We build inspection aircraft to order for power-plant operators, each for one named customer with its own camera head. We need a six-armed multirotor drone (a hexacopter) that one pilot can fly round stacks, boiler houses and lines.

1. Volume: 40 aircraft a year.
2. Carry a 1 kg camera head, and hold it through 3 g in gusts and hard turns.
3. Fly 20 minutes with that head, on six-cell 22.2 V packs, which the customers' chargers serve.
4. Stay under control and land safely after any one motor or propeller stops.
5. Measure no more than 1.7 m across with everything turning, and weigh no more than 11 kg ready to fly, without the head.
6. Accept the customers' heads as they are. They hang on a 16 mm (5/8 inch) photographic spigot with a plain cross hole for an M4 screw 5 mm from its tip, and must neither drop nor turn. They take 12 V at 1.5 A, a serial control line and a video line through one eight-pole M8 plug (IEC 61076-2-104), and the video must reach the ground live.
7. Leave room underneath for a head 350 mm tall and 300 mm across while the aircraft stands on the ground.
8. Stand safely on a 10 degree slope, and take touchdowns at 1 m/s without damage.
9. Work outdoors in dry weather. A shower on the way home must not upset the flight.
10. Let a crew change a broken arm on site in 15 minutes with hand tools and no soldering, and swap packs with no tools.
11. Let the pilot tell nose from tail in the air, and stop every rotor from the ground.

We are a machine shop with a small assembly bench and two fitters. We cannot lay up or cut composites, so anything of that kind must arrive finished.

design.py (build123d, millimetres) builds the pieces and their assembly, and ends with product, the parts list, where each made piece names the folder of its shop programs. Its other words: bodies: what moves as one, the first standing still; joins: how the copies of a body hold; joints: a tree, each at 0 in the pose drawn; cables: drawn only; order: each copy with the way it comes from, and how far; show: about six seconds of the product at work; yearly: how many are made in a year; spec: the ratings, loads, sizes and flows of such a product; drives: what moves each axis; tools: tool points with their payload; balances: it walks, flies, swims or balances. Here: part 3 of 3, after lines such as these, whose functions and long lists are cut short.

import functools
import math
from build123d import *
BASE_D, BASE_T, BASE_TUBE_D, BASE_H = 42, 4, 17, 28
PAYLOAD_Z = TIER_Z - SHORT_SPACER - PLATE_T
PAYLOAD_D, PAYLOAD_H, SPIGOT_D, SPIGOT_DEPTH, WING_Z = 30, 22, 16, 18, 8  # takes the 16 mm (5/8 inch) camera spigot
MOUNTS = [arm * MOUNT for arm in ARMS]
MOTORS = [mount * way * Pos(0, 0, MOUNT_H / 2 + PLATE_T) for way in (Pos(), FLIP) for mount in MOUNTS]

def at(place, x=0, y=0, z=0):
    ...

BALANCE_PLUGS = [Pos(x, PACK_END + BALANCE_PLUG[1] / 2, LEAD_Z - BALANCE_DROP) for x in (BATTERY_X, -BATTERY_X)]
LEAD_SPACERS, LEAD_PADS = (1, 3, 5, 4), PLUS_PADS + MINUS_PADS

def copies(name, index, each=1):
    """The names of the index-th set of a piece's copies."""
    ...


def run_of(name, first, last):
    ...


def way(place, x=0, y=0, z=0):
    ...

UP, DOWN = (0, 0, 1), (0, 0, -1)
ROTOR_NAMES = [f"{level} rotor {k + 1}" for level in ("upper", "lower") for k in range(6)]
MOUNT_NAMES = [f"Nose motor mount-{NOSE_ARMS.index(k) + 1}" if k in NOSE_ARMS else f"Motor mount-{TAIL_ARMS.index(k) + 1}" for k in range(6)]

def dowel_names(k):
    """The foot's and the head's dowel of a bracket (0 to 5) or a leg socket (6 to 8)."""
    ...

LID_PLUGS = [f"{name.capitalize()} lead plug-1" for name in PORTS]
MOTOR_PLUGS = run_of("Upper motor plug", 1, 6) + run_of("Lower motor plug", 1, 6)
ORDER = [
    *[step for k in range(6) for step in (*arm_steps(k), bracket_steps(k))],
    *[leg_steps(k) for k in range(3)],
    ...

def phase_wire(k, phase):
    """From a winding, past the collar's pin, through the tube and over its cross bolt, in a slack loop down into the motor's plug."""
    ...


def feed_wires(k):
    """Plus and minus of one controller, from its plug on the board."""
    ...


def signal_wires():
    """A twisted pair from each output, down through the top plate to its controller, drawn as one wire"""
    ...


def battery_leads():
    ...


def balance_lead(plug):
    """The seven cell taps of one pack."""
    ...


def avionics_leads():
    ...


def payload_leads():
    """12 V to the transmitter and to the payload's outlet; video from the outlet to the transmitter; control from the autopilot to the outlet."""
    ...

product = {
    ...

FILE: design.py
    "joins": [
        *[[name, holder, "press"] for k, holder in enumerate(run_of("Arm bracket", 1, 6) + run_of("Leg socket", 1, 3)) for name in dowel_names(k)],
        *[[f"Collar pin-{k + 1}", MOUNT_NAMES[k], "press"] for k in range(6)], ["Mast pin-1", "Mast foot-1", "press"],
        *[[name, plate, "snap"] for name in run_of("Damper", 1, 4) for plate in ("Top plate-1", "Autopilot tray-1")],
        *[[name, "Power board-1", "solder"] for name in run_of("Feed socket", 1, 12)],
        *[[f"Arm tube-{k + 1}", holder, "clamp"] for k in range(6) for holder in (f"Arm bracket-{k + 1}", MOUNT_NAMES[k])],
        *[[f"Leg tube-{n}", f"{holder}-{n}", how] for n in (1, 2, 3) for holder, how in (("Leg socket", "clamp"), ("Foot", "press"))],
        ["Mast-1", "Mast foot-1", "glue"], ["Mast-1", "Puck seat-1", "glue"],
        *[[name, "Bottom plate-1", "tie"] for name in run_of("Cable tie", 1, 6)],
        *[[f"Lead tie-{n}", f"Hub spacer-{k + 1}", "tie"] for n, k in enumerate(LEAD_SPACERS, 1)],
        # the straps close by buckle and hook-and-loop, and open by hand
        *[[f"Battery strap-{n}", f"{held}-{n}", "tie"] for n in (1, 2) for held in ("Battery tray", "Battery")],
        # the end foam comes on the pack, under the rim of its shrink wrap
        *[[end, f"Battery-{k + 1}", "glue"] for k in range(2) for end in copies("Pack end foam", k, 2)],
        # one half of the tape sticks to the tray and one to the pack; they peel apart by hand
        *[[tape, f"{held}-{k + 1}", "glue"] for k in range(2) for tape in copies("Pack tape", k, 2) for held in ("Battery tray", "Battery")],
        # the GH plugs latch and the others grip their pins; all come out by hand
        *[[name, "Autopilot-1", "press"] for name in LID_PLUGS + run_of("Output plug", 1, 12)],
        ["Receiver lead plug-2", "Receiver-1", "press"], ["Telemetry lead plug-2", "Telemetry radio-1", "press"], ["Video lead plug-1", "Video transmitter-1", "press"],
        *[[*pair, "press"] for n, plug in enumerate(MOTOR_PLUGS, 1) for pair in ((f"Feed plug-{n}", f"Feed socket-{n}"), (plug, f"Speed controller-{n}"))],
        # all of these are stuck down with double-sided tape, and can be peeled off
        *[[name, "Bottom plate-1", "glue"] for name in run_of("Speed controller", 1, 12)],
        *[[f"Battery pad-{n}", f"Battery tray-{n}", "glue"] for n in (1, 2)],
        ["Autopilot-1", "Autopilot tray-1", "glue"], ["Receiver-1", "Equipment plate-1", "glue"], ["Telemetry radio-1", "Equipment plate-1", "glue"],
        ["Video transmitter-1", "Payload plate-1", "glue"], ["Satellite puck-1", "Puck seat-1", "glue"],
    ],
    # each axis points the way about which its rotor runs: the upper ones clockwise from above, the lower ones anticlockwise
    "joints": [{"name": name, "type": "hinge", "on": "frame", "moves": name, "at": at(p, z=BASE_H / 2), "axis": way(p, z=-1)} for name, p in zip(ROTOR_NAMES, MOTORS)],
    "drives": [{"joint": name, "by": [f"Motor stator-{k + 1}", f"Motor magnet ring-{k + 1}"], "rated": 0.47, "peak": 0.6, "speed": 39000} for k, name in enumerate(ROTOR_NAMES)],
    "tools": [{"on": "Payload socket-1", "at": (0, 0, PAYLOAD_Z - PAYLOAD_H), "payload_kg": 1}],
    "balances": True,  # it flies; at rest it stands on its three legs
    # Rails:
    #   22.2 V, about 70 A in hover and 300 A for seconds: two 6S packs in parallel, each by 8 AWG leads and bullet plugs to the power board's ten shunts.
    #   The plugs are the main switch. Flight packs have no protection board or main fuse: the autopilot watches volts and amperes, and each branch has its fuse on the board.
    #   5 V, 1 A: the board's first converter, by a six-core lead (with the voltage and current signals) to the autopilot, which feeds puck, receiver and telemetry radio.
    #   12 V, 2 A: the board's second converter, by one pair to the video transmitter (0.33 A) and one to the payload's outlet (1.5 A).
    # The outlet also has the gimbal's serial line and ground from the autopilot, and the video pair to the transmitter.
    # Each motor (25 A peak): three 16 AWG phase wires through its arm to an MR30 on its own 40 A controller; a 16 AWG pair from that to an XT30 and a 30 A fuse
    # on the board; a twisted signal pair from the autopilot.
    # The controllers sense the rotors by back EMF and brake electrically: no encoder, brake or fan. They report the speeds on the signal wires;
    # when a rotor fails, the autopilot also stops the opposite arm's rotor on the other level.
    # The arming button on the autopilot's safety input, and the motor cut through the receiver, stop all twelve outputs.
    "cables": [
        *[phase_wire(k, phase) for k in range(12) for phase in (-1, 0, 1)],
        *[wire for k in range(12) for wire in feed_wires(k)],
        *signal_wires(), *battery_leads(), *avionics_leads(), *payload_leads(),
        *[wire for plug in BALANCE_PLUGS for wire in balance_lead(plug)],
    ],
    "order": ORDER,
    "show": [
        {"move": {name: 180 for name in ROTOR_NAMES}, "seconds": 1.5},
        {"move": {name: 900 for name in ROTOR_NAMES}, "seconds": 1.5, "steady": True},
        {"move": {name: 3600 for name in ROTOR_NAMES}, "seconds": 3, "steady": True},
    ],
    "spec": {"grams": 10700, "volts": 22.2, "watts": 1600, "run_hours": 0.33, "use": "outdoor", "rpm": 6500,
             # the full thrust of a pair of rotors, the payload at 3 g, and one foot's share of a touchdown at 1 m/s
             "loads": [{"on": MOUNT_NAMES[0], "newtons": 45, "way": UP, "at": at(MOUNTS[0])}, {"on": "Payload socket-1", "newtons": 30, "way": DOWN},
                       {"on": "Foot-1", "newtons": 300, "way": UP}]},
}
